**Hand-over after customer visit: solar sail nanosatellite**

A research group wants to show in orbit that a large thin-film sail can travel in a small satellite and open by itself. They need a three-unit CubeSat that carries the sail, spreads it on command and reports by radio. They'll buy 2 a year.

**Dispenser (fixed)**
- Section 100 ±0.1 mm square, length 340.5 ±0.3 mm.
- Four hard-anodised corner rails, 8.5 mm wide, edge radius 1 mm.
- Nothing over 6.5 mm proud of a side.
- One end may carry a round extension, up to 64 mm across and 36 mm long.
- Mass 4.0 kg at most, centre of mass within 20 mm of the long axis.

**In use**
- At least 8.5 m² of film, fully out within 30 s of the command and not torn on arrival.
- 84 hours of operation after ejection, from a 7.4 V supply.
- Beacon at 437 MHz, sending 1 s in every 10, and a 2.4 GHz link.
- Before the sail opens, the craft should settle to a repeatable attitude without using power.

**Safety and environment**
- Electrically dead in the dispenser, through two independent breaks. No explosives.
- Vacuum, -40 to 70 °C, random vibration of 0.08 g²/Hz at launch.
- They'll open and repack the sail in their own laboratory before flight.

**Cost**
Parts and shop hours under 90,000 euros a craft, tests excluded. There's no money for costly tooling that only two craft a year would use.

**Who makes it**
We're a small spacecraft workshop with machining, sheet metal, printing, film cutting and electronics assembly. Suppliers for springs, castings, mouldings, composites, extrusions, coatings and standard parts are within reach.

## Design

**What the numbers ask**

A square sail of 8.5 m² has a half diagonal of 2.06 m. Hollow edges and corner fittings take some of that, so I plan supports of 2.2 m. They must come out of a box 100 mm wide.

For launch, a piece that resonates at 500 Hz with a gain of 10 sees √(π/2 × 500 × 10 × 0.08) = 25 g rms, or 75 g at three sigma. I size small pieces for 100 g. The whole craft is softer: at 200 Hz the same sum gives 48 g, so I use 50 g.

**2.2 m out of a 100 mm box**

Telescopic tubes lose at once. Stages of 90 mm with 20 mm of overlap gain 70 mm each, so a support needs over thirty. Moulded carbon booms would coil, but their moulds and curing are the tooling that the cost aim forbids. I choose coiled steel strip.

A motor could drive the coil, at the price of a gearbox and a controller. Coiled strip already wants to straighten, so there's no motor. Four booms share one spool, 90° apart.

From the end: 55 mm of boom deployer, 153 of sail bay, a 16 mm interface plate, then the bus. The sail has its own free spool, so its folds don't depend on the boom coil.

**Boom section and coil**

Each boom is two strips of 301 spring steel, 0.075 mm thick, welded back to back along a 9 mm ridge. Above it the flanges curve apart at 17.5 mm radius. Flattened, the boom is 35 mm high.

On the 20 mm hub radius the ridge bears 193,000 × 0.075 / 20 ≈ 725 MPa, of 965 at yield. I estimate 840 in a flange, which is flattened as well. Strip of 0.1 mm would reach yield. The seam weld softens the strip locally, so the ridge isn't shown to hold there; a welded length must be coiled and checked for set before release. Four booms of 0.15 mm wind from the 44.6 mm track to √(44.6² + 4/π × 4 × 2200 × 0.15) = 61 mm, inside a 70 mm flange.

A coil that swells jams. Four sprung arms therefore press PTFE rollers on it with up to 166 N mm / 37 mm = 4.5 N each. At the end of travel these rollers drop into notches in the hub and stop the spool, so the foil isn't the stop.

**Arriving gently**

I estimate 137 N mm from the booms, 38 lost to friction and sail, and 16 to two shaft seals. Undamped, the rest would fling the tips. The hub holds 120 Pa s grease, which drags 4.6 N mm for each rad/s: (137 - 38 - 16) / 4.6 = 18 rad/s. The run of 13.3 turns then takes 4.6 s.

Each outer sail corner hangs on a 0.27 N spring. Two of them load a tip with 2 × 0.27 × cos 22.5° = 0.5 N, against about 1 N left in the boom.

**Film, and doors that are also rails**

The sail is four quadrants of 3 µm metallised PET with taped edges. One sheet would be harder to fold and to repair. Film, tape and corner tabs come to about 53 cm³, which on a 55 mm spindle makes a roll of 63 to 70 mm.

Fixed corner rails past the sail bay could catch the film as it opens. So four doors carry the rails on their edges, as lips that lie flush with the section. Lips that ended square, 1 mm short of the corner, would miss the 1 mm edge radius, so they run on round it to a mitre, 0.4 mm from their neighbours. The lips stop 1.2 mm short of both plates; a 198.6 mm lip that is 110 K warmer grows 0.5 mm. Film bumpers on the doors hold the roll during launch.

**Letting go with a hot wire**

With explosives ruled out, polyethylene lines hold the doors and the spool, and heated coils melt them. Two lines tie the doors in pairs through one central coil. Each ends on leaf springs that take up creep. At 11 N a leaf bears 6 × 11 × 25 / (10 × 0.5²) = 660 MPa, or about 700 inside its bend.

A second coil frees the spool. A steel cylinder on a sprung lever lies between two of the rim's 45 teeth, and the line holds it there. One coil for each release serves the cost aim and gives up redundancy.

The heater leads run down the hollow sail post and boom axle, so no lead crosses a moving joint.

**Bus and radio end**

Solar cells would need area, wiring and money for 84 hours of use. Eight 18650 cells give 7.4 V × 10.4 Ah = 77 Wh, or 0.92 W over 84 hours. I take a type rated to -40 °C, since there's no battery heater.

The pull pin opens the minus line, but it comes out before launch, and a single switch would then keep the craft dead alone. So there are two plunger switches, in two rail ends. One holds off a transistor in the plus line, the other a transistor of its own in the minus line. These two breaks share no switching part.

The beacon sits in a can 61 mm across that ends 35.5 mm beyond the rails. The room left round it takes the whip antenna, curled and tied; a small resistor burns that line. Boards, 2.4 GHz module, connectors, cells, seals, dowels and screws are bought or sent out. Four bar magnets on the doors align the craft with the Earth's field.

**Making two a year**

Nothing has its own mould or die.
- Plates, doors, covers, arms and hinges are milled, so inside corners carry cutter radii. The frame starts as sawn square tube.
- 6061-T6 serves for most of them. The hinges, which stop a flying door, are 7075-T6.
- Boom axle, corner posts, pinion and lock cylinder are turned in stainless 303; rollers and bushings in PTFE, which runs dry.
- Bus floor and spool flange are laser cut.
- The pieces that carry the rails (end plate, doors, interface plate, bus frame and lid) go out for hard anodising, 0.03 mm thick, with threads and fitted holes masked. Half of it grows outward, which adds 0.03 mm to the section.
- Springs, the leaves apart, and heaters are coiled from wire. Film is cut flat.
- Boom strips are heat-set on a form of 12 mm radius at 480 °C, then seam welded.

**Assembly and repacking**

The deployer is built up on the end plate, then come sail spool and interface plate. The post between them is dowelled at both ends. Its head is reamed last, with the rails lying in a square fixture, so errors of the post don't reach the rails.

The bus is built and tested on its own floor, and one plug joins it to the sail module. The film goes on last.

To repack, a 3 mm hexagon key turns a 13-tooth pinion: 13.3 × 45 / 13 = 46 turns. A 2 mm pin holds the spool while the lock is tied. The charger's plug takes the pull pin's place, so the craft stays dead while charging.

**Check against the brief**

The model that follows lacks the magnetic rods called for under attitude, and that holds up its release.

- Section and length: met at nominal size, 100 and 340.5 mm; the tolerances are to be measured.
- Extension: to be tested. The can leaves 0.5 mm in length, and the whip curled round it an estimated 0.6 mm to the side.
- Rails: width (8.7 mm bare, for 8.5), hard anodising and edge radius (1 mm) met. The rails are interrupted at the doors' ends and at the 3 mm floor, the 0.4 mm gap of the mitres runs along the doors' corners, and 32 flush screw heads lie in them. Whether the dispenser takes such rails is still to be asked of the buyer.
- Proud of a side: met, 6.3 mm of 6.5 at the bus covers.
- Mass: to be weighed; the 4.0 kg is nearly all used. The bus covers are milled to a face of 2 mm, since 2.3 mm would weigh 19 g more. The second plunger switch and the lips' corners take about 2 g of that, and the rest is for the rods. Centre of mass: to be measured; the layout is close to symmetrical.
- Film: met, 9.45 m² for 8.5.
- Out within 30 s, untorn: to be tested. The heaters work in turn, 15 s each. If the second line melts in 4 s, as I estimate, the film is out after 15 + 4 + 4.6 = 23.6 s, but grease 2.4 times as thick in the cold would use up the rest. Its drag at -40 °C must be worked out before release, and the first heater's time cut if need be.
- 84 hours at 7.4 V: to be tested. At -40 °C I estimate 54 Wh available and 46 used.
- Beacon and link: to be tested, with the whip's tuning and the beacon's 1 s in 10.
- Attitude: missed. The magnets align the craft, but nothing damps its swing. Soft magnetic rods must be added to brake it, and their losses measured beside the magnets, to calculate a size that settles it well within the 84 hours.
- Two breaks: met. The pull pin must come out before launch, and from then on the two plunger switches keep the craft dead.
- No explosives: met.
- Vacuum: to be tested. The outgassing of tape, glue and grease must first be checked from their data sheets.
- Temperature: to be tested. Cold, the stainless heater wire has about 2.5 ohms, so its first pulses would draw 3 A, while the cells give only 2 A at -40 °C. The release board therefore limits them to 1.5 A and makes them longer. On for 75% of the time, they give 0.75 × 1.5² × 2.5 = 4.2 W, the mean a coil needs.
- Vibration: to be tested, the top plate first. About 2.9 kg above it, at 50 g, puts 1.4 kN through spokes 6 × 3.8 mm in bending. I can't show a margin there by hand, so the plate must be calculated by finite elements before release, and its spokes thickened if they fail.
- Repacking: provided for, to be tried with the film.
- Cost: not costed; parts and shop hours must be added up against the 90,000 euros. Steel strip booms, no motor, no solar cells, single heaters and no moulds or dies serve it.

The main risk still open is the single heaters: if one fails, the sail stays shut. Either each release gets a second coil, or the buyer must agree to one, which he hasn't yet.

design.py (build123d, millimetres) builds the pieces and their assembly, and ends with product, the parts list, where each made piece names the folder of its shop programs. Its other words: bodies: what moves as one, the first standing still; joins: how the copies of a body hold; joints: a tree, each at 0 in the pose drawn; stops: copies that meet at the end of a range; couples: gears, screws, belts and cables; springs: their two ends; cables: drawn only; order: each copy with the way it comes from, and how far; show: about six seconds of the product at work; slings: cloth or cord fast to two bodies; bends: pressed aside as the other moves; in_place: wound, tied or threaded where it sits; yearly: how many are made in a year; spec: the ratings, loads, sizes and flows of such a product; tolerances: datums, sizes and fits that matter, by piece. Part 1 of 3:

FILE: design.py
import math

from build123d import *


# CubeSat Design Specification, 3U: section, length over the rails, rail width and edge
SIDE = 100
LENGTH = 340.5
RAIL = 8.5
RAIL_R = 1
PROUD = 6.3  # of the 6.5 that may stand over a side
EXTENSION = (64, 36)  # 3U+, the round room beyond the rail ends, inside the P-POD's ejection spring: diameter, length

# Screws and dowels. Every screw goes in with thread lock
PITCH = {2: 0.4, 2.5: 0.45, 3: 0.5, 5: 0.8}
CLEARANCE = {2: 2.4, 2.5: 2.9, 3: 3.4}
SUNK_HEAD = 2.24  # ISO 10642: head diameter over thread diameter
DRILL_POINT = 118
DOWEL = 3
PRESS = 0.02  # a dowel's hole is reamed this much under
SLIP = 0.05  # a spigot is turned this much under its bore
PLASTIC_PRESS = 0.08  # a plastic piece is turned this much over its seat
RUN = 0.25  # a journal is this much under its dry PTFE bushing, so that it can't seize when cold
BREAK = 0.3  # lead-in chamfer
COIL_RUN_IN = 10  # degrees in which a coil takes up its pitch

# Booms: TRAC section, two strips welded back to back along the ridge. Cold, a strip springs back flat, so its curl is heat-set on a form,
BOOM_YAW = -33  # from the normal of a door
TRAVEL = 2200
STRIP_T = 0.075  # on the hub the ridge bears 725 MPa and a flange 840, of 965 at yield
BOOM_FLAT = 35  # height when flattened on the spool
RIDGE = 9
FLANGE_R = 17.5
HEAT_SET = dict(radius=12, celsius=480, hours=4)  # of the 600 MPa on the form, two thirds relax and stay as curl; a trial strip fixes the time
BOOM_LINE = 20  # from the craft's axis to the weld plane
BOOM_Z = 12.1
ROOT_END = -3  # places along a boom count from its root screws, where the flanges begin
ROOT_FLAT = 21.5  # here its flanges are trimmed to pass them open
TAPER = (45, 105)
BOOM_SCREW_Z = (2.3, 6.7)
TIP_STOWED = 39
TIP = TIP_STOWED + TRAVEL
TONGUE = (4, 3)  # bare ridge before and beyond the standoff's axis

# End plate, under the sail
END_T = 7
RECESS_D = 77
RECESS = 3.5
SPOKES = 8
SPOKE_W = 6
SPOKE_ANGLE = 180 / SPOKES
WINDOW_CORNER = 2.5
END_WINDOWS = (18, 33)
END_POCKET = dict(ring=42, border=46.5, start=12, rib=9, corner=2.1, depth=1.5)  # they leave a ring round the recess, a border and diagonal ribs
LINE_GROOVE = 3  # way for the door line
LINE_Z = 2.5
LINE_D = 0.4  # braided polyethylene, 220 N
CORNER = 41  # corner posts, from the axis along x and y

# Fixed axle of the boom spool
AXLE_D = 16
AXLE_JOURNAL = AXLE_D - SLIP
WIRE_WAY = 10.5
AXLE_SPIGOT = 1.5
AXLE_FLANGE = (32, 3)
AXLE_PCD = 25
AXLE_SCREW_ANGLE = 3 * SPOKE_ANGLE
AXLE_TOP = 52.8

# Boom spool
BUSH_L = 9
BUSH_FLANGE_T = 1
BOOM_BUSH = (AXLE_JOURNAL + RUN, 19, 24)  # bore, seat, flange
SPOOL_Z = 10
SPOOL_D = 70
SPOOL_FLANGE_T = 2
SPOOL_RELIEF = (34, 1.1)
SPOOL_H = 37.8
BAND_H = 9.3  # the ridges wind on four lobes
SEAT_STEP = 2.6  # each lobe rises over the next root's screw heads
ROOT_THREAD = 4.5
TRACK_D = 44.6  # the flanges wind on a round track at the hub's top
WAIST = (30, 22.8, 30)  # under the track, a root's inner flange opens: diameter, its top, slope of the cone above
# The stop. As the roots pass, the four pressure rollers drop off them into notches in the hub. Each notch's flank pushes straight along the arm, so it can't
# throw the roller out; the roller bears on the root screws' heads and holds the spool against it with 0.3 N m. Winding in lifts the rollers over those heads
HUB_NOTCH = (5.1, 60)  # radius, direction of the flank's push from the boom's
HUB_PCD = 24.5
HUB_THREAD = 5
FLANGE_WINDOWS = (17, 31)
# Between two seals the hub holds damping grease of 120 Pa s, which drags 4.6 N mm for each rad/s; the bushings lie outside and stay dry.
# The booms give 137 N mm, of which friction and the sail take 38 and the seals 16, so they run out in 4.7 s and arrive at 0.4 m/s
SEAL_L = 2.4  # rotary seal for a 16 shaft in a 19 bore; the lips face the grease, and the upper one goes on over a fitting cone
SEAL_SPREAD = (0.3, 0.1)  # free, its inner lip is this much under the shaft, and its outside this much over the bore
GREASE_FILL = 0.9  # the rest is room to swell

# The rim of the boom spool is toothed, for the lock and for winding in
MODULE = 1.5
PRESSURE_ANGLE = 20
BACKLASH = 0.1  # off each wheel
RIM_TEETH = 45  # one tooth is 4.3 mm of boom; a stowed tip has 6 between top plate and door
PINION_TEETH = 13
PINION_SHIFT = 0.25
PINION_CENTRE = (43.9, 235)  # radius, angle
PINION_Z = (0.5, 9.3, 11.8, 12.2)  # foot, both faces of the teeth, crown; the arm above keeps it in
PINION_JOURNAL = 6
PINION_BOSS = 9
KEY_SOCKET = (3, 4.5, 3.6)  # ISO 2936 hexagon key: across flats, depth, and the bore behind; 46 turns at 60 N mm wind the booms in, 150 to start
SAFING_HOLE = (2.1, 17)  # a 2 mm pin holds the spool here while the lock is tied: diameter, teeth from the lock

# Corner posts, arms and rollers
COLLAR_D = 8
COLLAR_SINK = 1.5
JOURNAL_D = 6
JOURNAL_SINK = 3
POST_THREAD = 8.5
ARM_Z = 12.4
ARM_H = 35
EAR_T = 3
ARM_HEADING = 200.3  # its roller lies in the hub's notch
ARM_LIFT = 5  # out of the notch, on to the track
ARM_SWING = 22  # to a coil of 65; wound tight the coil is 61 across
PIVOT_BOSS = 5.5
ROLLER_BOSS = 3.3
WEB_Y = (7, 9)
WEB_X = (4, 30)
WEB_FILLET = 3.2
PRESSURE_ROLLER = (37, WEB_Y[1] - ROLLER_BOSS)
BACK_ROLLER = (26, -3)
END_PLAY = 0.2
ROLLER_D = 8
ROLLER_PIN = 4
ROLLER_BORE = ROLLER_PIN + 0.1
ARM_ROLLER_L = ARM_H - 2 * EAR_T - 2 * END_PLAY
SLEEVE_D = 10
SLEEVE_BORE = JOURNAL_D + 0.1
ARM_SPRING = dict(wire=1.4, radius=6, pitch=1.55, coils=10, leg=22, z=19, preload=75)  # loaded, the coil lies off centre on its sleeve, clear of the shut door's rail
ANCHOR = 46.5  # the arm spring's tang, from the axis along x and y
GUIDE_AT = 30.6  # along the boom
GUIDE_OFFSET = 8.35  # the roller bears on the open flange
SHOE_D = 7
SHOE_SINK = 2.5
SHOE_PLACE = (34.3, 21.2)  # along the boom, and from the craft's axis

# Spool lock; teeth and pivot are burnished with molybdenum disulphide
LOCK_CIRCLE = 33.3  # the cylinder lies between two teeth, its centre 2 inside their tips
LEVER_L = 20
LEVER_LEAN = 20  # off the rim's tangent; the line then holds 6 N, and the lock lets go at a friction of up to 1.7, twice that of dry metal in vacuum
LEVER_T = 2.5
LEVER_Z = END_T + 0.1
LEVER_BOSS = 6
LEVER_HUB = (8.6, 5.1)  # diameter, length; the arm above keeps it on
LEVER_PIN = (3, 12)
LEVER_BORE = LEVER_PIN[0] + 0.03
LEVER_NOSE = 3
LEVER_SWING = 10.5
LEVER_EYE = 10
CYLINDER_Z = (0.8, 11.8)
CYLINDER_D = 3
CYLINDER_NOSE = 2
CYLINDER_GROOVE = (2, 0.9)
LOCK_SLOT_W = 3.4
LEVER_SPRING = dict(wire=0.9, radius=5, pitch=1, coils=1, bend=1.4, z=10.15, preload=16)  # locked it gives 60 N mm at 900 MPa, 3 N at the cylinder
LEVER_ANCHOR = (9, 170)  # radius and angle from the pivot
TANG_PLAY = 0.2
CAPSTAN = (9, 3.1, 5.4)  # diameter, height, neck; it is turned to draw the lock line taut, then clamped by its screw
CAPSTAN_HOLES = (1, 6.4)  # for the line's knot and a pin spanner: diameter, distance
CAPSTAN_AT = 14

# Burn-wire heaters. The coil hangs by its legs, 0.5 clear of its tube all round, and the line lies against its turns
HEATER_TUBE = (4, 3, 8)  # outside, bore, length
HEATER_SEAT = (10.4, 3.5, 1, 1.3)  # length, width, depth, corner
HEATER_COIL = dict(wire=0.2, radius=0.9, pitch=0.5, coils=18, bend=0.5, leg=2)
FERRULE = (0.9, 4)  # side when crimped, length
HEATER_OHMS = 3.9
HEATER_AMPS = 1.5  # the release board's limit: at -40 the cells give 2 A, and a cold coil, of 2.5 ohms, would draw 3
HEATER_DUTY = 0.48  # pulsed to 4.2 W, by the volts read across the coil: 0.75 while it is cold; a steady 1.5 A would overheat the wire in vacuum
COIL_CELSIUS = 900  # where it radiates 3.9 W and its legs lead off 0.3; the line melts at 150, in 4 s from -40
TUBE_CELSIUS = 150  # it shields the plate from the coil, and its aluminium seat cools it and the ferrules that are bonded to it
LOCK_HEATER_AT = 25
DOOR_HEATER_ANGLE = -45
CARRIER_T = 2
BOLLARD = (2.4, 2.7, 6.4)  # diameter, height, place along the coil. Each door line turns round two, which keep its pull off the coil; a molten end, 1 mm at most, leaves by the open 1.6 between them
LEAD_SLEEVE = (3, 2, 6)  # outside, bore, length; a grommet where leads pass a metal edge
LEAD_HOLE = (LEAD_SLEEVE[0] + 0.1, 3.7)  # diameter, offset

# Deployer top plate
TOP_Z = 47.6
TOP_T = 7.4
TOP_D = 78
TOP_POCKET = (72, 3.6)
TOP_CORNER_R = 7
TOP_LOBE_R = 4
TOP_FILLET = 3
TOP_WINDOWS = (21, 33)
DECK = TOP_Z + TOP_T
GUIDE_PIN_L = DECK  # the deployer's dowels are all pressed flush with an outer face
GUIDE_ROLLER_L = TOP_Z - END_T - 2 * END_PLAY

# Sail post and spool
POST_D = 20
POST_FLANGE = (38, 5)
POST_SPIGOT = 1.8
POST_BORE = (13, 95)  # wider from the foot: diameter, depth
POST_FLANGE_PCD = 31
POST_PCD = 15.2
POST_TOP = 212
POST_TOP_THREAD = 8
# The post is dowelled at both ends, each hole reamed through both pieces once the screws are tight: the head last, with the rails of
# end plate and interface plate lying in one square fixture, so that no error of the post reaches them
POST_DOWEL = (2.5, 10)
FOOT_DOWEL = (3, 8)
SAIL_BUSH = (POST_D, 23, 27)
SAIL_FLANGE = (TOP_D, 1.5)
SAIL_BOSS = 28
SAIL_SPIGOT = 4
SPINDLE = (55, 53, 143.5)
SPINDLE_EYES = (1.5, 4.5)  # two holes for each sail tie: diameter, distance
SAIL_SPOOL_Z = DECK + POST_FLANGE[1] + END_PLAY + BUSH_FLANGE_T
SAIL_SPOOL_TOP = SAIL_SPOOL_Z + 2 * SAIL_FLANGE[1] + SPINDLE[2]

# Sail
FILM_T = 0.003
TAPE_T = 0.05
TAPE_W = 12.7
TAB_T = 0.2
TAB_L = {"inner": 30, "outer": 55}
TAB_CORNER = 4
TAB_END = (22, 5)  # width of the blunt end, its distance from the eyelets
TAB_SPREAD = {"inner": 42, "outer": 20}  # half angles
GUSSET = 60
EDGE_HOLLOW = 25
GAP_HOLLOW = 6
EYELET = dict(bore=3, barrel=3.4, rim=6, flange=0.3)
EYELET_PITCH = 12
LINK_ANGLE = 22.5
CORNER_SPRING = dict(wire=0.3, outer=4, coils=36, free=18, fitted=25)  # 0.27 N; a boom ends its run with 1 N
LOOP = dict(wire=0.5, spread=22, apex=1, hook=0.9, hook_at=2, tail=4, end=0.6)
SAIL_TIE = dict(wire=0.8, spread=12, apex=2, hook=1, hook_at=1.9, tail=4, end=0.5)  # on this soft cord an inner tab stands up and wraps round the spindle
SPLIT_RING = dict(wire=0.7, radius=1.8, at=6.3)
HOOKED = (CORNER_SPRING["wire"] + LOOP["wire"]) / 2  # ring and loop bear in the hooks of the spring
SAIL_Z = SAIL_SPOOL_Z + SAIL_FLANGE[1] + SAIL_SPIGOT + 0.5
STANDOFF_D = 6
STANDOFF_HEAD = (12, 1.5)  # it reaches back along the boom only, clear of the shut door
HOOK_HOLE = (1.5, 4.3)  # diameter, radius on the head

# Interface plate and door hinges
PLATE_Z = 208
PLATE_T = 16
PLATE_FLOOR = 4
PLATE_RECESS = (82, 1)
PLATE_BOSS = (28, 9)
WIRE_BUSH = (5, 7, 9)  # bore, seat, flange
RIB_W = 5.2
PLATE_FILLET = 3.5
NOTCH_W = 60
HINGE_Z = 216
HINGE_PIN = (5, 70)
KNUCKLE_R = 4
KNUCKLE_BORE = HINGE_PIN[0] + 0.1
BASE_BACK = (-11, -5)  # across the hinge, from its axis; the front face stops the leaf's heel
BASE_H = 11.8
LUG_Y = (29.7, 35)
BASE_SCREW = (-6, 32.3)
BASE_THREAD = 5.5
HINGE_RELIEF = 1.6  # inside corners of base and leaf
KNUCKLE_Y = (20.2, 29.5)
LEAF_T = 3.5
LEAF_Z = (-29, -5.5)
LEG_GROOVE = (3, 9)  # width, length
DOOR_SPRING = dict(wire=1.5, radius=3.75, pitch=1.6, coils=23, fixed_leg=7, leg=12, lean=4, preload=120)
DOOR_OPEN = 100

# Doors
DOOR_W = SIDE - 2 * (RAIL + END_PLAY)  # of the raised panel; it leaves the rails free wherever a door or cover floats
DOOR_RAIL = (39, 1.6, 0.3)  # shut, each edge is a rail between end plate and bus, and runs round the corner to a mitre: from, thickness, play at the mitre
RAIL_GAP = 1.2  # at each end of a door's rail: 0.5 for the sizes, 0.55 for a door 110 K warmer than the post
DOOR_T = 2.5
DOOR_Z = (0.5 - HINGE_Z, -6)
DOOR_SCREWS = [(-8, -18), (8, -18), (-15.5, -23), (0, -23), (15.5, -23)]
TIE_HOLE = 1.5
# A door line is knotted to a leaf on each of its doors, and drawn until the leaves lie flat: 11 N at 700 MPa, against 2.5 N of door spring and bumpers.
# Each leaf takes up 2 mm as the knots settle and the line creeps, and still pulls 4 N
TIE_SPRING = dict(t=0.5, width=10, corner=2, foot=13, screws=(-4, -10), radius=2, angle=7, reach=25, tip=2, eye=1)
MAGNET = (60, 8, 3)  # those of opposite doors point the same way
MAGNET_Z = -87
MAGNET_SEAT = (69, 8.2, 0.3)
BUMPER = dict(t=0.125, length=50, foot=8, root=4, flat=4.5, crown=20, angle=70)  # 20 high: shut, the doors press them 2 to 5 into the sail roll
BUMPER_Z = (-55, -119)

# Bus
FLOOR_Z = PLATE_Z + PLATE_T
FLOOR_T = 3  # the floor makes the bus a module of its own
FLOOR_SIDE = SIDE - 2 * END_PLAY
FLOOR_WINDOW = (50, 36, 6)
FLOOR_SCREW = (45, 25)
PLUG_WAY = (8, 13, 2.1)  # the heaters' plug passes floor and frame here: width, length, corner
PLUG_WAY_AT = (38.5, -10)
FRAME_Z = FLOOR_Z + FLOOR_T
FRAME_H = 104
FRAME_WALL = 10
WINDOW = (82, 92, 4)  # width, height, corner
WINDOW_Z = FRAME_H / 2  # its middle, above the frame's foot
BAR = (SIDE + WINDOW[0]) / 4  # middle of a corner bar
COVER_SCREW_PITCH = 24
COVER_SCREW_STAGGER = 3
COVER_H = FRAME_H
COVER_PLUG = 8.5
COVER_PLAY = 0.1
COVER_POCKET = (68, 86, 12.8, 6)  # width, height, depth, corner; it leaves a face of 2
COVER_CHAMFER = 1
PORT_AT = -22  # access ports of one cover, along its side
PIN_PORT = 11
DATA_PORT = (14, 8, 2.6)
FRAME_THREAD = 8
FRAME_DOWEL = (38.5, 45, 12)  # x, y, length
DOWEL_DEPTH = 4
HEAD_SINK = (6, 6)
LID_Z = FRAME_Z + FRAME_H
LID_T = 5
LID_SPIGOT = (79.2, 2.5, 3)  # side, depth, corner; clear of the frame's raw bore
FOOT_H = LENGTH - LID_Z - LID_T
LID_SCREW = (45, 25)
CAN_ROOM = (1.5, 0.5)  # left free of the extension: all round, for the stowed whip and its line, and at the end
CAN_D = EXTENSION[0] - 2 * CAN_ROOM[0]  # to fit the dispenser
CAN_WALL = 5
CAN_TOP = 8
CAN_SINK = 1
CAN_PCD = CAN_D - CAN_WALL
CAN_SCREW_ANGLE = 66  # either side of the x axis, where a driver clears the radio
CAN_THREAD = 7.5
CAN_Z = LID_Z + LID_T - CAN_SINK
CAN_H = LENGTH + EXTENSION[1] - CAN_ROOM[1] - CAN_Z

# Battery, boards and radios
CELL = (18.4, 65)
CELL_PITCH = 18.7  # IEC 61960: an 18650 cell is up to 18.6 across
ROW_PITCH = 19
CELL_ROWS = (4, 2)
PAPER_T = 0.25  # fish paper between the two rows and round each plus pole
POLE_RING = (17.5, 9)
BATTERY_VOLTS = 7.4
PROTECTOR = (12, 36, 3)
NICKEL_T = 0.2
NICKEL_W = 8
HOLDER = (79, 14.5, 41)
HOLDER_POCKET = 8  # takes the longest cell; the silicone that pots the gap is left out
HOLDER_THREAD = 10
LEAD_GROOVE = (3, 2)  # width, depth behind the pocket; the cell leads rise inside the holder, clear of the frame
STACK = 36  # stack screws, from the axis along x and y
SPACER = 12
SPACER_FLATS = 5
SPACER_STUD = 6
SPACER_THREAD = 5
BOARD_T = 1.6
BOARD = (79, 3)  # side, corner
BOARD_HOLE = 2.7
BOARD_Z = [FRAME_Z + HOLDER[2] + SPACER + k * (SPACER + BOARD_T) for k in range(3)]  # power, release, processor
BEACON_BOARD = (36, 3)
BEACON_HOLES = 14.5
BEACON_Z = CAN_Z + SPACER
BEACON_SOCKET_Y = 4.5
BEACON_FEED = (13, 3)
SOCKET_EDGE = 39
SOCKET = (7, 6.1)  # JST XH: depth, height
PLUG = (8, 4.1, 5)  # length, thickness, depth in the socket
XH_PITCH = 2.5
SOCKETS = {"battery": (0, 270, 0, 4), "inhibit": (0, 0, 15, 2), "second inhibit": (0, 270, 15, 2), "heaters": (1, 0, -10, 4), "radio": (2, 180, 12, 4), "beacon": (2, 180, -14, 6), "whip": (2, 90, -22, 2)}  # board, facing, offset along the edge, ways
STACK_PLUG = (15.2, 5.1, 34)  # 2 x 6 pins at 2.54: length, width, place along y
RADIO = (51, 32, 10)
RADIO_Y = 0
RADIO_SCREWS = 22
CABLE_AT = (0, 20.5)
SWITCH = (5, 15)  # thread and length of the separation switch, in the end of a rail
SWITCH_SINK = 0.5
SWITCH_WELL = (5.6, 10.5, 3.4)  # its room in the frame: diameter, depth, way for the leads
PLUNGER = (2, 3)  # diameter, stroke
PLUNGER_PROUD = 2.3  # beyond the rail ends, so that the dispenser never bottoms it
JACK = (9, 14.4, 11)  # switched socket for a 5.5 x 2.1 barrel plug, the pull pin or the charger's: width, length, height
JACK_BORE = (6.3, 9, 6.5)  # diameter, depth, height over the board
JACK_PINS = [(0, 13.7), (0, 7.7), (4.7, 10.7)]  # from its mouth
JACK_PIN_HOLE = 1.6
DATA_Z = 2.5  # the programming header's middle, over its board
PATCH = (25, 4)
PATCH_WELL = 40  # the patch lies flush with the can's end
WELL_FLOOR = CAN_TOP - PATCH[1]
FEED_HOLE = 2
WHIP = (6, STRIP_T, 155)  # with its feed a quarter wave at 437 MHz; stowed it is curled round the can, and its tip is tied to the burn resistor
WHIP_END = 3  # beyond its first screw
WHIP_LINE = 27  # drawn to 2 N
WHIP_ANGLE = 180
WHIP_WINDOW = (37, 10.5, 3.2)  # in the can's side: width, height, corner
WHIP_FACE = 25.5  # from the can's axis, so that the whole mount lies within its diameter
WHIP_BASE = (6, 30, 10)
WHIP_BASE_SCREWS = (-8.5, 11.5)  # these places count along the whip
WHIP_SCREWS = (1, 6)
CORE_HOLE = (1.5, -4.5)  # diameter, place
BOND_AT = (15.5, -5)  # the screen of the feed is screwed to the can here
LUG = (4, 2.2, 0.3, 4.5)  # solder lug: across, hole, thickness, reach of its tail
BURN_RESISTOR = dict(d=1.8, length=3.3, lead=0.45, pitch=6, stand=1.4, at=-12.5, hole=0.8)
BURN_OHMS = 10  # 2.5 W from 5 V for 5 s, three tries: it warms by 245 K, where the line needs 190 from -40
RESISTOR_CELSIUS = 315  # from 70

UP = (Align.CENTER, Align.CENTER, Align.MIN)
DOWN = (Align.CENTER, Align.CENTER, Align.MAX)
FOUR = range(4)


def polar(radius, angle, centre=(0, 0)):
    return centre[0] + radius * math.cos(math.radians(angle)), centre[1] + radius * math.sin(math.radians(angle))


def turned(point, angle, centre=(0, 0)):
    v = Vector(*point).rotate(Axis.Z, angle)
    return centre[0] + v.X, centre[1] + v.Y


def all_round(*points):
    """The points on each of the four sides."""
    return [turned(p, 90 * k) for k in FOUR for p in points]


def on_circle(pcd, start=0, count=4):
    return [polar(pcd / 2, start + 360 * k / count) for k in range(count)]


def above(z, points):
    return [Pos(*p, z) for p in points]


def below(z, points):
    return [Pos(*p, z) * Rot(180, 0, 0) for p in points]


def facing(point, way):
    return Plane(point, z_dir=way).location


def square_corners(half):
    return all_round((half, half))


def vee_depth(loop):
    """From a tab's eyelets to the centre of the bend in a loop through both."""
    spread = math.radians(loop["spread"])
    return EYELET_PITCH / 2 / math.tan(spread) - loop["apex"] / math.sin(spread)


# Places that follow from the sizes
SHOE_AT = turned(SHOE_PLACE, BOOM_YAW)
GUIDE_PIN_AT = turned((GUIDE_AT, BOOM_LINE + GUIDE_OFFSET), BOOM_YAW)
NEST_AT = turned(turned(PRESSURE_ROLLER, ARM_HEADING, (CORNER, CORNER)), -BOOM_YAW)  # a pressure roller, on the spool
NOTCH_AT = polar(HUB_NOTCH[0] - ROLLER_D / 2, HUB_NOTCH[1], NEST_AT)
TRACK_Z = WAIST[1] + (TRACK_D - WAIST[0]) / 2 * math.tan(math.radians(WAIST[2]))
FOOT_DOWEL_AT = polar(POST_FLANGE_PCD / 2, SPOKE_ANGLE + 45)
PINION_AT = polar(*PINION_CENTRE)
TOOTH_ANGLE = 360 / RIM_TEETH
SAFING_AT = polar(LOCK_CIRCLE, SPOKE_ANGLE + SAFING_HOLE[1] * TOOTH_ANGLE)
LOCKED_AT = polar(LOCK_CIRCLE, SPOKE_ANGLE)
LEVER_PIVOT = polar(LEVER_L, SPOKE_ANGLE + 90 - LEVER_LEAN, LOCKED_AT)
LEVER_HEADING = SPOKE_ANGLE + 270 - LEVER_LEAN + LEVER_SWING
FREED_AT = polar(LEVER_L, LEVER_HEADING, LEVER_PIVOT)
LEVER_ANCHOR_AT = polar(*LEVER_ANCHOR, LEVER_PIVOT)
GRAZE = HEATER_COIL["radius"] - (HEATER_COIL["wire"] + LINE_D) / 2  # a line lies this far off its coil's axis
TIE_AT = turned((CAPSTAN_AT, (CAPSTAN[2] + LINE_D) / 2 - GRAZE), SPOKE_ANGLE)
FLANGE_ARC = math.degrees((BOOM_FLAT - RIDGE) / (FLANGE_R + STRIP_T / 2))
ROOT_ARC = math.degrees((ROOT_FLAT - RIDGE) / (FLANGE_R + STRIP_T / 2))
TIP_R = math.hypot(TIP, BOOM_LINE)
SAIL_YAW = BOOM_YAW + math.degrees(math.atan2(BOOM_LINE, TIP)) - 45  # a quadrant's own y axis halves the angle between two tips
LOOP_APEX = vee_depth(LOOP) + LOOP["apex"]
INNER_EYELETS = (SPINDLE[0] + SPINDLE[1]) / 4 + vee_depth(SAIL_TIE)  # from the craft's axis
SAIL_STACK = FILM_T + TAPE_T + TAB_T
LINK_L = SPLIT_RING["at"] + SPLIT_RING["radius"] + CORNER_SPRING["fitted"] - 2 * HOOKED + LOOP_APEX  # from the standoff's axis to the eyelets
OUTER_EYELETS = polar(LINK_L, 225 - LINK_ANGLE, polar(TIP_R, 45))
STANDOFF_H = SAIL_Z + STANDOFF_HEAD[1] / 2 - BOOM_Z
LEAF_OUT = DOOR_T + LEAF_T
DOOR_COIL_SWEEP = 360 * DOOR_SPRING["coils"] + 180 - DOOR_OPEN - DOOR_SPRING["lean"]
LEG_Y = DOOR_COIL_SWEEP / 360 * DOOR_SPRING["pitch"] / 2
COVER_SCREW_Z = {side: [(k - 1.5) * COVER_SCREW_PITCH + side * COVER_SCREW_STAGGER for k in FOUR] for side in (1, -1)}
CELL_PLACES = [((i - (CELL_ROWS[0] - 1) / 2) * CELL_PITCH, (j - (CELL_ROWS[1] - 1) / 2) * ROW_PITCH) for j in range(CELL_ROWS[1]) for i in range(CELL_ROWS[0])]
NICKEL_L = (CELL_ROWS[0] - 1) * CELL_PITCH + NICKEL_W
HOLDER_FACE = HOLDER[0] / 2 - HOLDER[1]


# Features that many pieces share. Each is cut down the z axis of the current locations.

def plain_hole(d, depth):
    Cylinder(d / 2, depth, align=DOWN, mode=Mode.SUBTRACT)


def drilled_hole(d, depth):
    plain_hole(d, depth)
    with Locations(Pos(0, 0, -depth) * Rot(180, 0, 0)):
        Cone(d / 2, 0, d / 2 / math.tan(math.radians(DRILL_POINT / 2)), align=UP, mode=Mode.SUBTRACT)


def core_depth(d, thread):
    """How deep the tap drill goes for a blind thread."""
    return thread + 2 * PITCH[d]


def tapped_hole(d, thread):
    plain_hole(d, thread)
    drilled_hole(d - PITCH[d], core_depth(d, thread))


def led_in_hole(d, depth):
    plain_hole(d, depth)
    Cone(d / 2, d / 2 + BREAK, BREAK, align=DOWN, mode=Mode.SUBTRACT)


def countersunk_hole(d, depth):
    plain_hole(CLEARANCE[d], depth)
    Cone(CLEARANCE[d] / 2, SUNK_HEAD * d / 2, (SUNK_HEAD * d - CLEARANCE[d]) / 2, align=DOWN, mode=Mode.SUBTRACT)


def revolved(outline):
    """A turned body from its half section, given as (diameter, z)."""
    with BuildPart() as body:
        with BuildSketch(Plane.XZ):
            Polygon(*[(d / 2, z) for d, z in outline], align=None)
        revolve(axis=Axis.Z)
    return body.part


def spoke_windows(inner, outer):
    with BuildSketch() as windows:
        Circle(outer)
        Circle(inner, mode=Mode.SUBTRACT)
        with PolarLocations(outer / 2, SPOKES, SPOKE_ANGLE):
            Rectangle(outer + SPOKE_W, SPOKE_W, mode=Mode.SUBTRACT)
        fillet(windows.vertices(), WINDOW_CORNER)
    return windows.sketch


def belt_outline(discs):
    """The outline of a belt drawn round discs (centre, radius), listed anticlockwise."""
    spans = []
    for (a, ra), (b, rb) in zip(discs, discs[1:] + discs[:1]):
        normal = math.degrees(math.atan2(b[1] - a[1], b[0] - a[0]) - math.acos((ra - rb) / math.dist(a, b)))
        spans.append((polar(ra, normal, a), polar(rb, normal, b), normal))
    with BuildSketch() as outline:
        with BuildLine():
            for (centre, radius), before, after in zip(discs, spans[-1:] + spans, spans):
                ThreePointArc(before[1], polar(radius, before[2] + (after[2] - before[2]) % 360 / 2, centre), after[0])
                Line(after[0], after[1])
        make_face()
    return outline.sketch


def tip_diameter(teeth, shift=0):
    return MODULE * (teeth + 2 + 2 * shift)


def gear_outline(teeth, shift=0, first=0):
    """Involute teeth; the first points at that angle."""
    pressure, involute = math.radians(PRESSURE_ANGLE), lambda a: math.tan(a) - a
    base, tip = MODULE * teeth / 2 * math.cos(pressure), tip_diameter(teeth, shift) / 2
    root = tip - 2.25 * MODULE
    half = lambda r: math.degrees((math.pi / 2 + 2 * shift * math.tan(pressure) - BACKLASH / MODULE) / teeth + involute(pressure) - involute(math.acos(min(base / r, 1))))
    foot = max(base, root)
    with BuildSketch() as outline:
        with BuildLine():
            for k in range(teeth):
                at = first + 360 * k / teeth
                for side in (-1, 1):
                    ThreePointArc(*[polar(r, at + side * half(r)) for r in (foot, 0.6 * foot + 0.4 * tip, tip)])
                    if foot > root:
                        Line(*[polar(r, at + side * half(r)) for r in (root, foot)])
                ThreePointArc(*[polar(tip, at + side * half(tip)) for side in (-1, 0, 1)])
                ThreePointArc(*[polar(root, at + a) for a in (half(root), 180 / teeth, 360 / teeth - half(root))])
        make_face()
    return outline.sketch


def coil_edges(at, heading, toward, angle, radius, pitch):
    """A coil as tangent arcs, six to a turn; it leaves its first leg, and meets its last, square to its axis."""
    spin, thirds, edges = Axis((0, 0, 0), heading.cross(toward)), math.ceil(angle / 120), []
    angles = [0, *[COIL_RUN_IN + (angle - 2 * COIL_RUN_IN) * k / thirds for k in range(thirds + 1)], angle]
    points = [at + (toward - toward.rotate(spin, a)) * radius + spin.direction * (pitch * a / 360) for a in angles]
    ways = [(heading.rotate(spin, a) * radius + spin.direction * (pitch / math.tau * (0 < a < angles[-1]))).normalized() for a in angles]
    for a, b, out, into in zip(points, points[1:], ways, ways[1:]):
        chord, both, spread = b - a, out + into, 2 - 2 * out.dot(into)
        reach = (math.sqrt(chord.dot(both) ** 2 + spread * chord.dot(chord)) - chord.dot(both)) / spread
        joint = (a + b + (out - into) * reach) / 2
        edges.append(Edge.make_tangent_arc(a, out, joint))
        edges.append(Edge.make_tangent_arc(joint, edges[-1] % 1, b))
    return edges


def wire_line(start, heading, toward, moves):
    """The centre line of a bent wire. Moves: ("FEED", length), ("TURN", degrees), ("BEND", degrees, radius, pitch)."""
    at, heading, toward, edges = Vector(start), Vector(heading), Vector(toward), []
    for word, amount, *coil in moves:
        if word == "FEED":
            edges.append(Edge.make_line(at, at + heading * amount))
        elif word == "TURN":
            toward = toward.rotate(Axis((0, 0, 0), heading), amount)
        else:
            radius, pitch = coil
            spin = Axis((0, 0, 0), heading.cross(toward))
            end = at + (toward - toward.rotate(spin, amount)) * radius
            edges += coil_edges(at, heading, toward, amount, radius, pitch) if pitch else [Edge.make_tangent_arc(at, heading, end)]
            heading, toward = heading.rotate(spin, amount), toward.rotate(spin, amount)
        at = edges[-1] @ 1
    return Wire(edges)


def bent_wire(d, start, heading, toward, moves):
    with BuildPart() as wire:
        with BuildSketch(Plane(start, z_dir=heading)):
            Circle(d / 2)
        sweep(path=wire_line(start, heading, toward, moves))
    return wire.part


# Boom deployer

def lock_slot():
    """Way for the lock cylinder; its outer end is the lever's stop."""
    with BuildSketch() as slot:
        with BuildLine(mode=Mode.PRIVATE) as path:
            CenterArc(LEVER_PIVOT, LEVER_L, LEVER_HEADING - LEVER_SWING, LEVER_SWING - math.degrees((LOCK_SLOT_W - CYLINDER_D) / 2 / LEVER_L))
        SlotArc(path.wire(), LOCK_SLOT_W)
    return slot.sketch


def lock_heater_seat():
    with BuildSketch(Plane.XY.offset(RECESS)) as seat:
        with Locations(polar(LOCK_HEATER_AT, SPOKE_ANGLE)):
            RectangleRounded(*HEATER_SEAT[:2], HEATER_SEAT[3], rotation=SPOKE_ANGLE)
    return seat.sketch


def end_pockets():
    """The two on one side."""
    p, rib = END_POCKET, END_POCKET["rib"] / math.sqrt(2)
    with BuildSketch() as pockets:
        Polygon((p["start"] + rib, p["start"]), (p["border"], p["start"]), (p["border"], p["border"] - rib), align=None)
        Circle(p["ring"], mode=Mode.SUBTRACT)
        fillet(pockets.vertices(), p["corner"])
        mirror(about=Plane.XZ)
    return pockets.sketch


def make_end_plate():
    with BuildPart() as plate:
        with BuildSketch():
            RectangleRounded(SIDE, SIDE, RAIL_R)
            add(spoke_windows(*END_WINDOWS), mode=Mode.SUBTRACT)
            add(lock_slot(), mode=Mode.SUBTRACT)
            Circle(AXLE_D / 2, mode=Mode.SUBTRACT)
        extrude(amount=END_T)
        with BuildSketch():  # the outer recess takes the heaters and lines
            Circle(RECESS_D / 2)
            Rectangle(SIDE, LINE_GROOVE)
            Rectangle(LINE_GROOVE, SIDE)
        extrude(amount=RECESS, mode=Mode.SUBTRACT)
        with BuildSketch():
            with PolarLocations(0, 4):
                add(end_pockets())
        extrude(amount=END_POCKET["depth"], dir=(0, 0, 1), mode=Mode.SUBTRACT)
        extrude(lock_heater_seat(), HEATER_SEAT[2], mode=Mode.SUBTRACT)
        with Locations(below(RECESS, on_circle(AXLE_PCD, AXLE_SCREW_ANGLE))):
            countersunk_hole(2.5, END_T)
        with Locations(below(RECESS, [TIE_AT])):
            plain_hole(2, END_T)  # M2
        with Locations(below(0, square_corners(CORNER))):
            countersunk_hole(3, END_T)
        with Locations(above(END_T, square_corners(CORNER))):
            plain_hole(COLLAR_D, COLLAR_SINK)
        with Locations(above(END_T, all_round(SHOE_AT))):
            plain_hole(SHOE_D, SHOE_SINK)
        with Locations(above(END_T, all_round(GUIDE_PIN_AT))):
            plain_hole(ROLLER_PIN - PRESS, END_T)
        with Locations(above(END_T, square_corners(ANCHOR))):
            plain_hole(ARM_SPRING["wire"] + TANG_PLAY, END_T)
        with Locations(above(END_T, [LEVER_ANCHOR_AT])):
            plain_hole(LEVER_SPRING["wire"] + 2 * TANG_PLAY, END_T)
        for d, place in (LEVER_PIN[0] - PRESS, LEVER_PIVOT), (PINION_JOURNAL, PINION_AT), (SAFING_HOLE[0], SAFING_AT):
            with Locations(above(END_T, [place])):
                plain_hole(d, END_T)
    return plate.part


def top_plate_outline():
    with BuildSketch() as outline:
        Circle(TOP_D / 2)
        for centre, radius in ((CORNER, CORNER), TOP_CORNER_R), (GUIDE_PIN_AT, TOP_LOBE_R):
            for side in (0, 90):
                SlotCenterToCenter(2 * math.hypot(*centre), 2 * radius, rotation=side + math.degrees(math.atan2(centre[1], centre[0])))
        fillet([v for v in outline.vertices() if abs(math.hypot(v.X, v.Y) - TOP_D / 2) < 0.001 and v.Y], TOP_FILLET)
    return outline.sketch


def make_top_plate():
    with BuildPart() as plate:
        with BuildSketch():
            add(top_plate_outline())
            add(spoke_windows(*TOP_WINDOWS), mode=Mode.SUBTRACT)
        extrude(amount=TOP_T)
        with Locations(below(0, [(0, 0)])):
            plain_hole(*TOP_POCKET)
        with Locations(below(TOP_POCKET[1], on_circle(POST_FLANGE_PCD, SPOKE_ANGLE))):
            countersunk_hole(3, TOP_T)
        with Locations(below(TOP_POCKET[1], [(0, 0)])):
            led_in_hole(AXLE_D, TOP_T)
        with Locations(below(0, square_corners(CORNER))):
            led_in_hole(JOURNAL_D, JOURNAL_SINK)
        with Locations(above(TOP_T, square_corners(CORNER))):
            countersunk_hole(3, TOP_T)
        with Locations(below(0, all_round(GUIDE_PIN_AT))):
            led_in_hole(ROLLER_BORE, TOP_T)
        with Locations(above(TOP_T, [FOOT_DOWEL_AT])):
            plain_hole(FOOT_DOWEL[0] - PRESS, TOP_T)
    return plate.part


def make_boom_axle():
    spigot, journal, top = AXLE_D - SLIP, AXLE_JOURNAL, AXLE_TOP - END_T
    flange, flange_t = AXLE_FLANGE
    with BuildPart() as axle:
        add(revolved([(WIRE_WAY, -AXLE_SPIGOT), (spigot - 2 * BREAK, -AXLE_SPIGOT), (spigot, BREAK - AXLE_SPIGOT), (spigot, 0), (flange, 0), (flange, flange_t),
                      (journal, flange_t), (journal, top - BREAK), (journal - 2 * BREAK, top), (WIRE_WAY, top)]))
        with Locations(above(flange_t, on_circle(AXLE_PCD))):
            plain_hole(2.5, flange_t)  # M2.5
    return axle.part


def bushing(bore, seat, flange):
    seat += PLASTIC_PRESS
    return revolved([(bore + 2 * BREAK, -BUSH_FLANGE_T), (flange, -BUSH_FLANGE_T), (flange, 0), (seat, 0), (seat, BUSH_L - BREAK), (seat - 2 * BREAK, BUSH_L),
                     (bore, BUSH_L), (bore, BREAK - BUSH_FLANGE_T)])


def make_boom_bushing():
    return bushing(*BOOM_BUSH)


def hub_band():
    """Four lobes: each starts in a notch as the flat seat of one root, and rises over the screws of the next."""
    seat, behind = BOOM_LINE - STRIP_T, -NOTCH_AT[0]
    corners = (-behind, seat), (SEAT_STEP, seat), (SEAT_STEP + math.sqrt(seat**2 - behind**2), behind), (seat, behind)
    with BuildSketch() as band:
        with BuildLine():
            for k in FOUR:
                back, front, end, foot = (turned(p, -90 * k) for p in corners)
                Line(back, front)
                RadiusArc(front, end, seat)  # no tighter, or the ridge would take a set
                Line(end, foot)
        make_face()
    return band.sketch


RIM_FIRST = (SPOKE_ANGLE - BOOM_YAW + TOOTH_ANGLE / 2) % TOOTH_ANGLE  # a gap faces the lock
ROOT_SCREWS = [Rot(0, 0, 90 * k) * facing((0, BOOM_LINE - STRIP_T, BOOM_Z - SPOOL_Z + z), (0, 1, 0)) for k in FOUR for z in BOOM_SCREW_Z]


def make_boom_spool():
    with BuildPart() as spool:
        extrude(gear_outline(RIM_TEETH, first=RIM_FIRST), SPOOL_FLANGE_T, dir=(0, 0, 1))
        extrude(hub_band(), SPOOL_FLANGE_T + BAND_H, dir=(0, 0, 1))
        add(revolved([(0, 0), (WAIST[0], 0), WAIST[:2], (TRACK_D, TRACK_Z), (TRACK_D, SPOOL_H), (0, SPOOL_H)]))
        with Locations(above(SPOOL_H, all_round(NOTCH_AT))):
            plain_hole(2 * HUB_NOTCH[0], SPOOL_H - SPOOL_FLANGE_T)
        with Locations(below(0, [(0, 0)])):
            plain_hole(*SPOOL_RELIEF)
            plain_hole(BOOM_BUSH[1], SPOOL_H)
        with Locations(above(SPOOL_H, on_circle(HUB_PCD, 45))):
            tapped_hole(2, HUB_THREAD)
        with Locations(ROOT_SCREWS):
            tapped_hole(2, ROOT_THREAD)
    return spool.part


GREASE_Z = (SPOOL_RELIEF[1] + BUSH_L + SEAL_L, SPOOL_H + SPOOL_FLANGE_T - BUSH_L - SEAL_L)  # the room between the seals


def make_damping_grease():
    return tube(BOOM_BUSH[1], AXLE_JOURNAL, GREASE_FILL * (GREASE_Z[1] - GREASE_Z[0]), edge=0)


PINION_TURN = PINION_CENTRE[1] + 180 + (PINION_CENTRE[1] - SPOKE_ANGLE) % TOOTH_ANGLE * RIM_TEETH / PINION_TEETH  # in mesh with the rim


def make_winding_pinion():
    (foot, low, high, crown), (across, depth, bore), journal = PINION_Z, KEY_SOCKET, PINION_JOURNAL - 2 * SLIP
    with BuildPart() as pinion:
        add(revolved([(0, foot), (journal - 2 * BREAK, foot), (journal, foot + BREAK), (journal, END_T), (PINION_BOSS, END_T), (PINION_BOSS, crown), (0, crown)]))
        extrude(Pos(0, 0, low) * gear_outline(PINION_TEETH, PINION_SHIFT), high - low, dir=(0, 0, 1))
        add(hex_socket(crown, across + SLIP, crown), mode=Mode.SUBTRACT)
        with Locations((0, 0, crown)):
            drilled_hole(bore, crown - foot - depth)
    return pinion.part


def spool_flange_outline():
    with BuildSketch() as outline:
        Circle(SPOOL_D / 2)
        add(spoke_windows(*FLANGE_WINDOWS), mode=Mode.SUBTRACT)
        Circle(BOOM_BUSH[1] / 2 + END_PLAY / 2, mode=Mode.SUBTRACT)
    return outline.sketch


def make_spool_flange():
    with BuildPart() as flange:
        extrude(spool_flange_outline(), SPOOL_FLANGE_T)
        with Locations(above(SPOOL_FLANGE_T, on_circle(HUB_PCD, 45))):
            countersunk_hole(2, SPOOL_FLANGE_T)
    return flange.part


CORNER_POST_Z = END_T - COLLAR_SINK
CORNER_POST_L = TOP_Z + JOURNAL_SINK - CORNER_POST_Z
COLLAR_L = ARM_Z - END_PLAY / 2 - CORNER_POST_Z


def make_corner_post():
    collar, journal = COLLAR_D - SLIP, JOURNAL_D - SLIP
    with BuildPart() as post:
        add(revolved([(0, 0), (collar - 2 * BREAK, 0), (collar, BREAK), (collar, COLLAR_L - BREAK), (collar - 2 * BREAK, COLLAR_L), (journal, COLLAR_L), (journal, CORNER_POST_L - BREAK),
                      (journal - 2 * BREAK, CORNER_POST_L), (0, CORNER_POST_L)]))
        with Locations(*below(0, [(0, 0)]), *above(CORNER_POST_L, [(0, 0)])):
            tapped_hole(3, POST_THREAD)
    return post.part


def arm_outline():
    web_t = WEB_Y[1] - WEB_Y[0]
    return belt_outline([((0, 0), PIVOT_BOSS), (BACK_ROLLER, ROLLER_BOSS), (PRESSURE_ROLLER, ROLLER_BOSS), ((WEB_X[0], WEB_Y[0]), web_t)])


def arm_gaps():
    """The gaps between the ears, at each end of the web."""
    with BuildSketch(Plane.XZ) as gaps:
        for x, align in (WEB_X[0], Align.MAX), (WEB_X[1], Align.MIN):
            with Locations((x, ARM_H / 2)):
                RectangleRounded(2 * ROLLER_D, ARM_H - 2 * EAR_T, WEB_FILLET, align=(align, Align.CENTER))
    return gaps.sketch


def make_pressure_arm():
    with BuildPart() as arm:
        extrude(arm_outline(), ARM_H, dir=(0, 0, 1))
        with Locations((0, WEB_Y[0], ARM_H / 2)):  # all but the web is cut away between the ears
            Box(SIDE, SIDE, ARM_H - 2 * EAR_T, align=(Align.CENTER, Align.MAX, Align.CENTER), mode=Mode.SUBTRACT)
        extrude(arm_gaps(), ARM_H, both=True, mode=Mode.SUBTRACT)
        with Locations((0, 0, ARM_H)):
            plain_hole(JOURNAL_D, ARM_H)
        with Locations(above(ARM_H, [PRESSURE_ROLLER, BACK_ROLLER])):
            plain_hole(ROLLER_PIN - PRESS, ARM_H)
    return arm.part


def tube(outside, bore, length, edge=BREAK):
    with BuildPart() as body:
        Cylinder(outside / 2, length, align=UP)
        if edge:
            chamfer(body.edges().filter_by(GeomType.CIRCLE), edge)
        Cylinder(bore / 2, length, align=UP, mode=Mode.SUBTRACT)
    return body.part


def make_arm_roller():
    return tube(ROLLER_D, ROLLER_BORE, ARM_ROLLER_L)


def make_guide_roller():
    return tube(ROLLER_D, ROLLER_BORE, GUIDE_ROLLER_L)


def make_spring_sleeve():
    return tube(SLEEVE_D, SLEEVE_BORE, ARM_ROLLER_L)


def rising_tang(spring, reach, angle, foot):
    """A tang that stands at reach and angle from the coil's axis, and bends over into the leg that starts a clockwise coil."""
    bend, lead = 2 * spring["wire"], math.degrees(math.acos(spring["radius"] / reach))
    leg = math.sqrt(reach**2 - spring["radius"] ** 2)
    moves = [("FEED", -foot - bend), ("BEND", 90, bend, 0), ("FEED", leg - bend), ("TURN", -90)]
    return dict(d=spring["wire"], start=(*polar(reach, angle), foot), heading=(0, 0, 1), toward=(*polar(1, angle - lead - 90), 0), moves=moves), angle - lead

def arm_spring_wire():
    """Stands in the end plate, and presses with its tip on the back of the arm's web. A swelling coil winds it tighter."""
    s = ARM_SPRING
    wire, entry = rising_tang(s, math.sqrt(2) * (ANCHOR - CORNER), 45, RECESS - s["z"])
    lean = math.degrees(math.asin((WEB_Y[0] - s["radius"] - s["wire"] / 2) / s["leg"]))
    wire["moves"] += [("BEND", 360 * s["coils"] + (entry - ARM_HEADING - lean - 90) % 360 - 360, s["radius"], -s["pitch"]), ("FEED", s["leg"])]
    return wire


def make_arm_spring():
    return bent_wire(**arm_spring_wire())


SHOE_L = BOOM_Z - END_T + SHOE_SINK


def make_guide_shoe():
    """A round button on which the ridge runs; it goes in either way up."""
    with BuildPart() as shoe:
        Cylinder((SHOE_D + PLASTIC_PRESS) / 2, SHOE_L, align=UP)
        chamfer(shoe.edges().filter_by(GeomType.CIRCLE), BREAK)
    return shoe.part


def lever_outline():
    return belt_outline([((0, 0), LEVER_BOSS), ((LEVER_L, 0), LEVER_NOSE)])


def make_lock_lever():
    with BuildPart() as lever:
        extrude(lever_outline(), LEVER_T, dir=(0, 0, 1))
        Cylinder(LEVER_HUB[0] / 2, LEVER_HUB[1], align=UP)
        for x, d in (0, LEVER_BORE), (LEVER_L, CYLINDER_NOSE):
            with Locations((x, 0, LEVER_HUB[1])):
                plain_hole(d, LEVER_HUB[1])
        with Locations((LEVER_EYE, 0, LEVER_T)):
            led_in_hole(LEVER_SPRING["wire"] + 2 * TANG_PLAY, LEVER_T)
    return lever.part


NOSE_D = CYLINDER_NOSE + PRESS
CYLINDER_L = CYLINDER_Z[1] - CYLINDER_Z[0]
SHOULDER_Z = LEVER_Z - CYLINDER_Z[0]
GROOVE_Z = LINE_Z - CYLINDER_Z[0] - CYLINDER_GROOVE[1] / 2


def make_lock_cylinder():
    """Its nose is pressed through the lever up to the shoulder; the lock line is knotted in its groove."""
    d, (neck, width) = CYLINDER_D, CYLINDER_GROOVE
    return revolved([(0, 0), (d, 0), (d, GROOVE_Z), (neck, GROOVE_Z), (neck, GROOVE_Z + width), (d, GROOVE_Z + width), (d, SHOULDER_Z), (NOSE_D, SHOULDER_Z),
                     (NOSE_D, CYLINDER_L - BREAK), (NOSE_D - 2 * BREAK, CYLINDER_L), (0, CYLINDER_L)])


NECK_Z = RECESS - LINE_Z - CYLINDER_GROOVE[1] / 2


def make_capstan():
    """Stands on z = 0; the line takes three turns round its neck before the knot."""
    (d, height, neck), top = CAPSTAN, NECK_Z + CYLINDER_GROOVE[1]
    with BuildPart() as capstan:
        add(revolved([(0, 0), (d, 0), (d, NECK_Z), (neck, NECK_Z), (neck, top), (d, top), (d, height), (0, height)]))
        with Locations((0, 0, height)):
            countersunk_hole(2, height)
        with Locations(above(height, on_circle(CAPSTAN_HOLES[1], 0, 2))):
            plain_hole(CAPSTAN_HOLES[0], height)
    return capstan.part


def lever_spring_wire():
    """One tang stands in the end plate, the other in the lever, which it swings clear of the spool."""
    s = LEVER_SPRING
    bend, lead = s["bend"], math.degrees(math.acos(s["radius"] / LEVER_EYE))
    entry = LEVER_ANCHOR[1] - math.degrees(math.acos(s["radius"] / LEVER_ANCHOR[0]))
    sweep_angle = 360 * s["coils"] + (entry - LEVER_HEADING - lead) % 360
    height = sweep_angle / 360 * s["pitch"]
    wire, _ = rising_tang(s, *LEVER_ANCHOR, RECESS - s["z"] - height)
    wire["start"] = (*wire["start"][:2], RECESS - s["z"])
    wire["moves"] += [("BEND", sweep_angle, s["radius"], s["pitch"]), ("FEED", math.sqrt(LEVER_EYE**2 - s["radius"] ** 2) - bend),
                      ("TURN", 90), ("BEND", 90, bend, 0), ("FEED", s["z"] - LEVER_Z - END_PLAY - bend)]
    return wire


def make_lever_spring():
    return bent_wire(**lever_spring_wire())


CARRIER_D = AXLE_D - 2 * SLIP
BOLLARDS = [(x * BOLLARD[2], y * (GRAZE + (LINE_D + BOLLARD[0]) / 2)) for x in (1, -1) for y in (1, -1)]


def make_heater_carrier():
    length, width, depth, corner = HEATER_SEAT
    with BuildPart() as carrier:
        Cylinder(CARRIER_D / 2, CARRIER_T, align=UP)
        with Locations(BOLLARDS):
            Cylinder(BOLLARD[0] / 2, BOLLARD[1], align=DOWN)
        with BuildSketch():
            RectangleRounded(length, width, corner)
        extrude(amount=depth, mode=Mode.SUBTRACT)
        with Locations(above(CARRIER_T, on_circle(2 * LEAD_HOLE[1], 90, 2))):
            plain_hole(LEAD_HOLE[0], CARRIER_T)
    return carrier.part


FERRULE_AT = (math.sqrt(((HEATER_TUBE[0] + FERRULE[0]) / 2) ** 2 - HEATER_COIL["radius"] ** 2), -HEATER_COIL["radius"])


def heater_wire():
    """Each leg passes the end of the tube and turns back into its ferrule."""
    c = HEATER_COIL
    leg = [("FEED", c["leg"]), ("BEND", 90, c["bend"], 0), ("FEED", FERRULE_AT[0] - c["bend"])]
    return dict(d=c["wire"], start=(-FERRULE_AT[0], FERRULE_AT[1], c["leg"] + c["bend"] - c["coils"] * c["pitch"] / 2), heading=(0, 0, -1), toward=(1, 0, 0),
                moves=[*leg, ("TURN", -90), ("BEND", 360 * c["coils"], c["radius"], c["pitch"]), ("TURN", -90), *reversed(leg)])


def make_heater_coil():
    return bent_wire(**heater_wire())


# Booms

def boom_strip(side):
    """One half of a boom along x; its flange curls toward side * y."""
    centre = (side * (FLANGE_R + STRIP_T), RIDGE)
    on_flange = lambda radius, angle: (centre[0] - side * radius * math.cos(math.radians(angle)), RIDGE + radius * math.sin(math.radians(angle)))
    middle, half = (FLANGE_ARC + ROOT_ARC) / 2, (FLANGE_R + STRIP_T / 2) * math.sin(math.radians(FLANGE_ARC - ROOT_ARC) / 2)
    with BuildPart() as strip:
        with BuildSketch(Plane.YZ.offset(ROOT_END)):
            with BuildLine():
                Polyline((0, RIDGE), (0, 0), (side * STRIP_T, 0), (side * STRIP_T, RIDGE))
                for radius in (FLANGE_R, FLANGE_R + STRIP_T):
                    ThreePointArc(*(on_flange(radius, a) for a in (0, FLANGE_ARC / 2, FLANGE_ARC)))
                Line(on_flange(FLANGE_R, FLANGE_ARC), on_flange(FLANGE_R + STRIP_T, FLANGE_ARC))
            make_face()
        extrude(amount=TIP + TONGUE[1] - ROOT_END, dir=(1, 0, 0))
        normal = (0, -math.cos(math.radians(middle)), side * math.sin(math.radians(middle)))
        with BuildSketch(Plane((0, *on_flange(FLANGE_R, middle)), x_dir=(side, 0, 0), z_dir=Vector(normal) * side)):  # the root's taper
            Polygon(*[(side * x, y) for x, y in ((ROOT_END, -half), (TAPER[0], -half), (TAPER[1], half), (TAPER[1], 2 * half), (ROOT_END, 2 * half))], align=None)
        extrude(amount=half, both=True, mode=Mode.SUBTRACT)
        with BuildSketch(Plane.XZ):  # the flange's first edge rises at 45 degrees, so that a roller climbs on to it
            Polygon((ROOT_END, RIDGE), (0, RIDGE), (BOOM_FLAT - RIDGE, BOOM_FLAT), (ROOT_END, BOOM_FLAT), align=None)
        extrude(amount=BOOM_FLAT, both=True, mode=Mode.SUBTRACT)
        with Locations((TIP - TONGUE[0], 0, RIDGE)):
            Box(BOOM_FLAT, 2 * BOOM_FLAT, BOOM_FLAT, align=(Align.MIN, Align.CENTER, Align.MIN), mode=Mode.SUBTRACT)
        with Locations([facing((x, 1, z), (0, 1, 0)) for x in (0, TIP) for z in BOOM_SCREW_Z]):
            plain_hole(CLEARANCE[2], 2)
    return strip.part


def make_outer_boom_strip():
    return boom_strip(1)


def make_inner_boom_strip():
    with BuildPart() as strip:
        add(mirror(boom_strip(1), Plane.XZ, mode=Mode.PRIVATE))
    return strip.part


HOOK_HOLES = [polar(HOOK_HOLE[1], 180 + side * LINK_ANGLE) for side in (1, -1)]


def standoff_head():
    ear = STANDOFF_HEAD[0] / 2 - HOOK_HOLE[1]
    return belt_outline([((0, 0), STANDOFF_D / 2), (HOOK_HOLES[1], ear), (HOOK_HOLES[0], ear)])


def make_tip_standoff():
    head_t = STANDOFF_HEAD[1]
    with BuildPart() as standoff:
        Cylinder(STANDOFF_D / 2, STANDOFF_H - head_t, align=UP)
        extrude(Pos(0, 0, STANDOFF_H - head_t) * standoff_head(), head_t, dir=(0, 0, 1))
        with Locations((0, -STRIP_T, 0)):  # seat for the ridge
            Box(STANDOFF_D, STANDOFF_D, RIDGE, align=(Align.CENTER, Align.MIN, Align.MIN), mode=Mode.SUBTRACT)
        with Locations([facing((0, 0, z), (0, 1, 0)) for z in BOOM_SCREW_Z]):
            plain_hole(2, STANDOFF_D)  # M2
        with Locations(above(STANDOFF_H, HOOK_HOLES)):
            plain_hole(HOOK_HOLE[0], head_t)
    return standoff.part


# Sail. Each corner has a frame of its own: origin between its two eyelets, y into the quadrant.

SAIL_CORNERS = [Pos(0, INNER_EYELETS), Pos(*OUTER_EYELETS) * Rot(0, 0, 135 - LINK_ANGLE), Pos(-OUTER_EYELETS[0], OUTER_EYELETS[1]) * Rot(0, 0, LINK_ANGLE - 135)]
EYELETS = [Pos(side * EYELET_PITCH / 2, 0) for side in (1, -1)]


def quadrant_outline():
    # Three blunt corners joined by hollow edges; the film lies flat, without the creases of its folds
    ends = [[(corner * Pos(side * TAB_END[0] / 2, -TAB_END[1])).position for side in (-1, 1)] for corner in SAIL_CORNERS]
    with BuildSketch() as outline:
        with BuildLine():
            for end, following, hollow in zip(ends, ends[1:] + ends[:1], (GAP_HOLLOW, EDGE_HOLLOW, GAP_HOLLOW)):
                Line(*end)
                SagittaArc(end[1], following[0], hollow)
        make_face()
        with Locations([corner * eyelet for corner in SAIL_CORNERS for eyelet in EYELETS]):
            Circle(EYELET["barrel"] / 2, mode=Mode.SUBTRACT)
    return outline.sketch


def make_sail_quadrant():
    with BuildPart() as film:
        extrude(quadrant_outline(), FILM_T, dir=(0, 0, 1))
    return film.part


def edge_tape_outline():
    # One border with a gusset at each corner; the maker lays it in lengths from a roll
    with BuildSketch() as field:
        add(Face(quadrant_outline().face().outer_wire().offset_2d(-TAPE_W)))
        with Locations(SAIL_CORNERS):
            with Locations((0, -TAB_END[1])):
                Rectangle(3 * GUSSET, GUSSET, align=(Align.CENTER, Align.MIN), mode=Mode.SUBTRACT)
    with BuildSketch() as border:
        add(quadrant_outline())
        add(field.sketch, mode=Mode.SUBTRACT)
    return border.sketch


def make_edge_tape():
    with BuildPart() as tape:
        extrude(edge_tape_outline(), TAPE_T, dir=(0, 0, 1))
    return tape.part


def tab_outline(kind):
    end = TAB_END[0] / 2
    base = end + TAB_L[kind] * math.tan(math.radians(TAB_SPREAD[kind]))
    with BuildSketch() as outline:
        with Locations((0, -TAB_END[1])):
            Polygon((-end, 0), (end, 0), (base, TAB_L[kind]), (-base, TAB_L[kind]), align=None)
        fillet(outline.vertices().group_by(Axis.Y)[-1], TAB_CORNER)  # these lie on the film
        with Locations(EYELETS):
            Circle(EYELET["barrel"] / 2, mode=Mode.SUBTRACT)
    return outline.sketch


def make_inner_tab():
    with BuildPart() as tab:
        extrude(tab_outline("inner"), TAB_T)
    return tab.part


def make_outer_tab():
    with BuildPart() as tab:
        extrude(tab_outline("outer"), TAB_T)
    return tab.part


def loop_wire(s=LOOP):
    """A vee of wire or cord with an eye at each end, closed through an eyelet of the tab."""
    out = Vector(*polar(1, 270 - s["spread"]))
    leg = EYELET_PITCH / 2 / math.sin(math.radians(s["spread"])) - s["apex"] / math.tan(math.radians(s["spread"])) - s["hook_at"]
    start = Vector(EYELET_PITCH / 2, 0, SAIL_STACK / 2 + s["end"]) + out * (s["hook_at"] + s["tail"] + s["hook"])
    eye = [("FEED", s["end"]), ("BEND", 90, s["hook"], 0), ("FEED", s["tail"]), ("BEND", 180, s["hook"], 0), ("FEED", leg)]
    return dict(d=s["wire"], start=tuple(start), heading=(0, 0, -1), toward=tuple(-out),
                moves=[*eye, ("TURN", -90), ("BEND", 180 - 2 * s["spread"], s["apex"], 0), ("TURN", 90), *reversed(eye)])


def make_wire_loop():
    return bent_wire(**loop_wire())


def make_sail_tie():
    return bent_wire(**loop_wire(SAIL_TIE))


def make_corner_spring():
    s = CORNER_SPRING
    return tube(s["outer"], s["outer"] - 2 * s["wire"], s["fitted"], edge=0)


SAIL_POST_L = POST_TOP - DECK
